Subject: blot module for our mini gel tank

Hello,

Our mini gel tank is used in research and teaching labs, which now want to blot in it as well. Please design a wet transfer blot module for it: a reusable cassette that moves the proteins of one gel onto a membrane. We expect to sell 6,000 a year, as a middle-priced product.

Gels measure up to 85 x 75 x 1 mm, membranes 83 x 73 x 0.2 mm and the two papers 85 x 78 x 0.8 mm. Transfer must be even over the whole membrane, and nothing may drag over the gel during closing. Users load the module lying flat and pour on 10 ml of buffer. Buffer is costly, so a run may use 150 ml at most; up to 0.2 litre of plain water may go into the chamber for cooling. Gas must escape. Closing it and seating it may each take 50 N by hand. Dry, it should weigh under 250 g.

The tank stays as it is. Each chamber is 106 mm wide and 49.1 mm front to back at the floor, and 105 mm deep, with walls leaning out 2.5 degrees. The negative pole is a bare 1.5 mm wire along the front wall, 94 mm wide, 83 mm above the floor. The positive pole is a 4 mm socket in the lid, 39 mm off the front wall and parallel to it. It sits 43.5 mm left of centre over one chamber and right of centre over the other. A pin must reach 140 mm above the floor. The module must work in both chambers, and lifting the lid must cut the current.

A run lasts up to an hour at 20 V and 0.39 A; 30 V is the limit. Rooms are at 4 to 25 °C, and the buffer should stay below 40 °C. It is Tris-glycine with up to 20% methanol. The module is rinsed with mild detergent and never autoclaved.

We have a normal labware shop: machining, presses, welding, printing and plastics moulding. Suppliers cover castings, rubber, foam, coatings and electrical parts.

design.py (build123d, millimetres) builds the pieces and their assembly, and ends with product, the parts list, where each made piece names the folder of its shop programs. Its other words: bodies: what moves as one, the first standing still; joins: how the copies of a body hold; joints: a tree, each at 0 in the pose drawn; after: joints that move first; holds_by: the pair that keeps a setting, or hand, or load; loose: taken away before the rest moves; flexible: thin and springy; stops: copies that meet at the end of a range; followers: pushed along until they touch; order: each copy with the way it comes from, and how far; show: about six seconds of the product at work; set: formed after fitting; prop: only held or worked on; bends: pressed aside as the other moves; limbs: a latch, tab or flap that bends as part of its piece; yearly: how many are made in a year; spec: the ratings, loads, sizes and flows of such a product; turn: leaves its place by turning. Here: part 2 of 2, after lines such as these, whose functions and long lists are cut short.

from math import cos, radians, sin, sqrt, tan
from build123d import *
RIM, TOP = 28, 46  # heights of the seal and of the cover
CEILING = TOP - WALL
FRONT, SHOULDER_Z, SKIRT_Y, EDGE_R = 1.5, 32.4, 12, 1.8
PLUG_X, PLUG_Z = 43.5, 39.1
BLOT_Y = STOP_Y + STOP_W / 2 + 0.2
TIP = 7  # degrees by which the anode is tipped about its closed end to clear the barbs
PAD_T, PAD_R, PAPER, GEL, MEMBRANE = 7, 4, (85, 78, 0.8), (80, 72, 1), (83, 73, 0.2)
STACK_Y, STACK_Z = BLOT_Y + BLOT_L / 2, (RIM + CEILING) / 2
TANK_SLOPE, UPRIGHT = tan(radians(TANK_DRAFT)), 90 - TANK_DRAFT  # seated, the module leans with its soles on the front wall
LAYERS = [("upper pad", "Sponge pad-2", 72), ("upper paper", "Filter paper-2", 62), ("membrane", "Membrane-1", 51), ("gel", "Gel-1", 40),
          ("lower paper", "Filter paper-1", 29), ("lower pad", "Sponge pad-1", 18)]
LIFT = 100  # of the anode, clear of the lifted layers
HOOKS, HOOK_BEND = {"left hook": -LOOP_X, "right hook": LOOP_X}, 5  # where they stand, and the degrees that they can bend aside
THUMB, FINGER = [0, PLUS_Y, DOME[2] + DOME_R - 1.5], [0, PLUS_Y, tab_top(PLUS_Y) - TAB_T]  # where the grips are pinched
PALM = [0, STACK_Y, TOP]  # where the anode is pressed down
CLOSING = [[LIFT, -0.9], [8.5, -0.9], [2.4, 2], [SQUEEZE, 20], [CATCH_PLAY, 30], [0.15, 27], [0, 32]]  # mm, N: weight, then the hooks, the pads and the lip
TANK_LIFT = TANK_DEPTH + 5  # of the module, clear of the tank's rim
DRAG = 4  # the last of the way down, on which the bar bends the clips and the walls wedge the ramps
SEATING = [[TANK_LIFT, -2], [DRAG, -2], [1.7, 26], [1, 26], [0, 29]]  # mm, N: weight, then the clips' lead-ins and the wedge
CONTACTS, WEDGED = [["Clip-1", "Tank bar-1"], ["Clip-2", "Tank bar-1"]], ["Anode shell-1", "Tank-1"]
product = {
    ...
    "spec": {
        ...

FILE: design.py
        "acts": [
            {"act": "tip anode half off its hooks", "joint": "lid.turn", "from": 0, "to": TIP, "grip": "Anode shell-1", "at": THUMB, "hold": "Cathode shell-1",
             "by": [["Anode plate-1", "Sponge pad-2"], ["Anode shell-1", "Gasket-1"]], "curve": [[0, -13], [1, -6], [3, -0.4], [TIP, 0.4]], "source": "worked"},
            {"act": "lift anode half off", "joint": "lid.slide", "from": 0, "to": LIFT, "grip": "Anode shell-1", "at": THUMB, "hold": "Cathode shell-1",
             "by": ["weight"], "curve": [[0, 0.9], [LIFT, 0.9]], "source": "worked"},
            # What clings is a film of buffer, and the membrane is picked with tweezers
            {"act": "take out pad", "joint": "upper pad", "from": 0, "to": LAYERS[0][2], "grip": "Sponge pad-2", "at": [0, BLOT_Y, CEILING - 2], "hold": "Cathode shell-1",
             "by": ["adhesive"], "curve": [[0, 0.6], [2, 0.3], [LAYERS[0][2], 0.3]], "source": "estimated"},
            {"act": "thin pick", "joint": "membrane", "from": 0, "to": LAYERS[2][2], "grip": "Membrane-1", "at": [0, STACK_Y - MEMBRANE[1] / 2, STACK_Z + GEL[2] / 2],
             "hold": "Cathode shell-1", "by": ["adhesive"], "curve": [[0, 0.3], [2, 0.01], [LAYERS[2][2], 0.01]], "source": "estimated"},
            {"act": "press halves shut", "joint": "lid.slide", "from": LIFT, "to": 0, "grip": "Anode shell-1", "at": PALM, "hold": "Cathode shell-1",
             "by": [["Anode plate-1", "Sponge pad-2"], ["Anode shell-1", "Gasket-1"], *HOOKS], "curve": CLOSING, "source": "worked"},
            # Both grips are pinched to carry it, plugs upward, and to seat it
            {"act": "turn upright", "joint": "module.turn", "from": 0, "to": UPRIGHT, "grip": "Anode shell-1", "at": THUMB,
             "by": ["weight"], "curve": [[0, 1.2], [UPRIGHT, -0.9]], "source": "worked"},
            {"act": "seat in tank", "joint": "module.slide", "from": TANK_LIFT, "to": 0, "grip": "Anode shell-1", "at": THUMB, "hold": "Tank-1",
             "by": [*CONTACTS, WEDGED], "curve": SEATING, "source": "worked"},
            {"act": "push tank lid onto plug", "mate": "4 mm socket", "from": 0, "to": 15, "grip": "Anode shell-1", "at": [-PLUG_X, FRONT, TOP - 1],
             "by": ["spring cage of the bought plug"], "curve": [[0, 0], [5, 1], [9, 12], [11, 7], [15, 7]], "source": "usual for 4 mm plugs"},
            {"act": "pull off its seat", "joint": "module.slide", "from": 0, "to": DRAG, "grip": "Anode shell-1", "at": THUMB, "hold": "Tank-1",
             "by": [*CONTACTS, WEDGED], "curve": [[0, 24], [1.7, 7], [DRAG, 2]], "source": "worked"},
            {"act": "lift", "joint": "module.slide", "from": DRAG, "to": TANK_LIFT, "grip": "Anode shell-1", "at": THUMB,
             "by": ["weight"], "curve": [[DRAG, 2], [TANK_LIFT, 2]], "source": "worked"},
        ],
    },
}
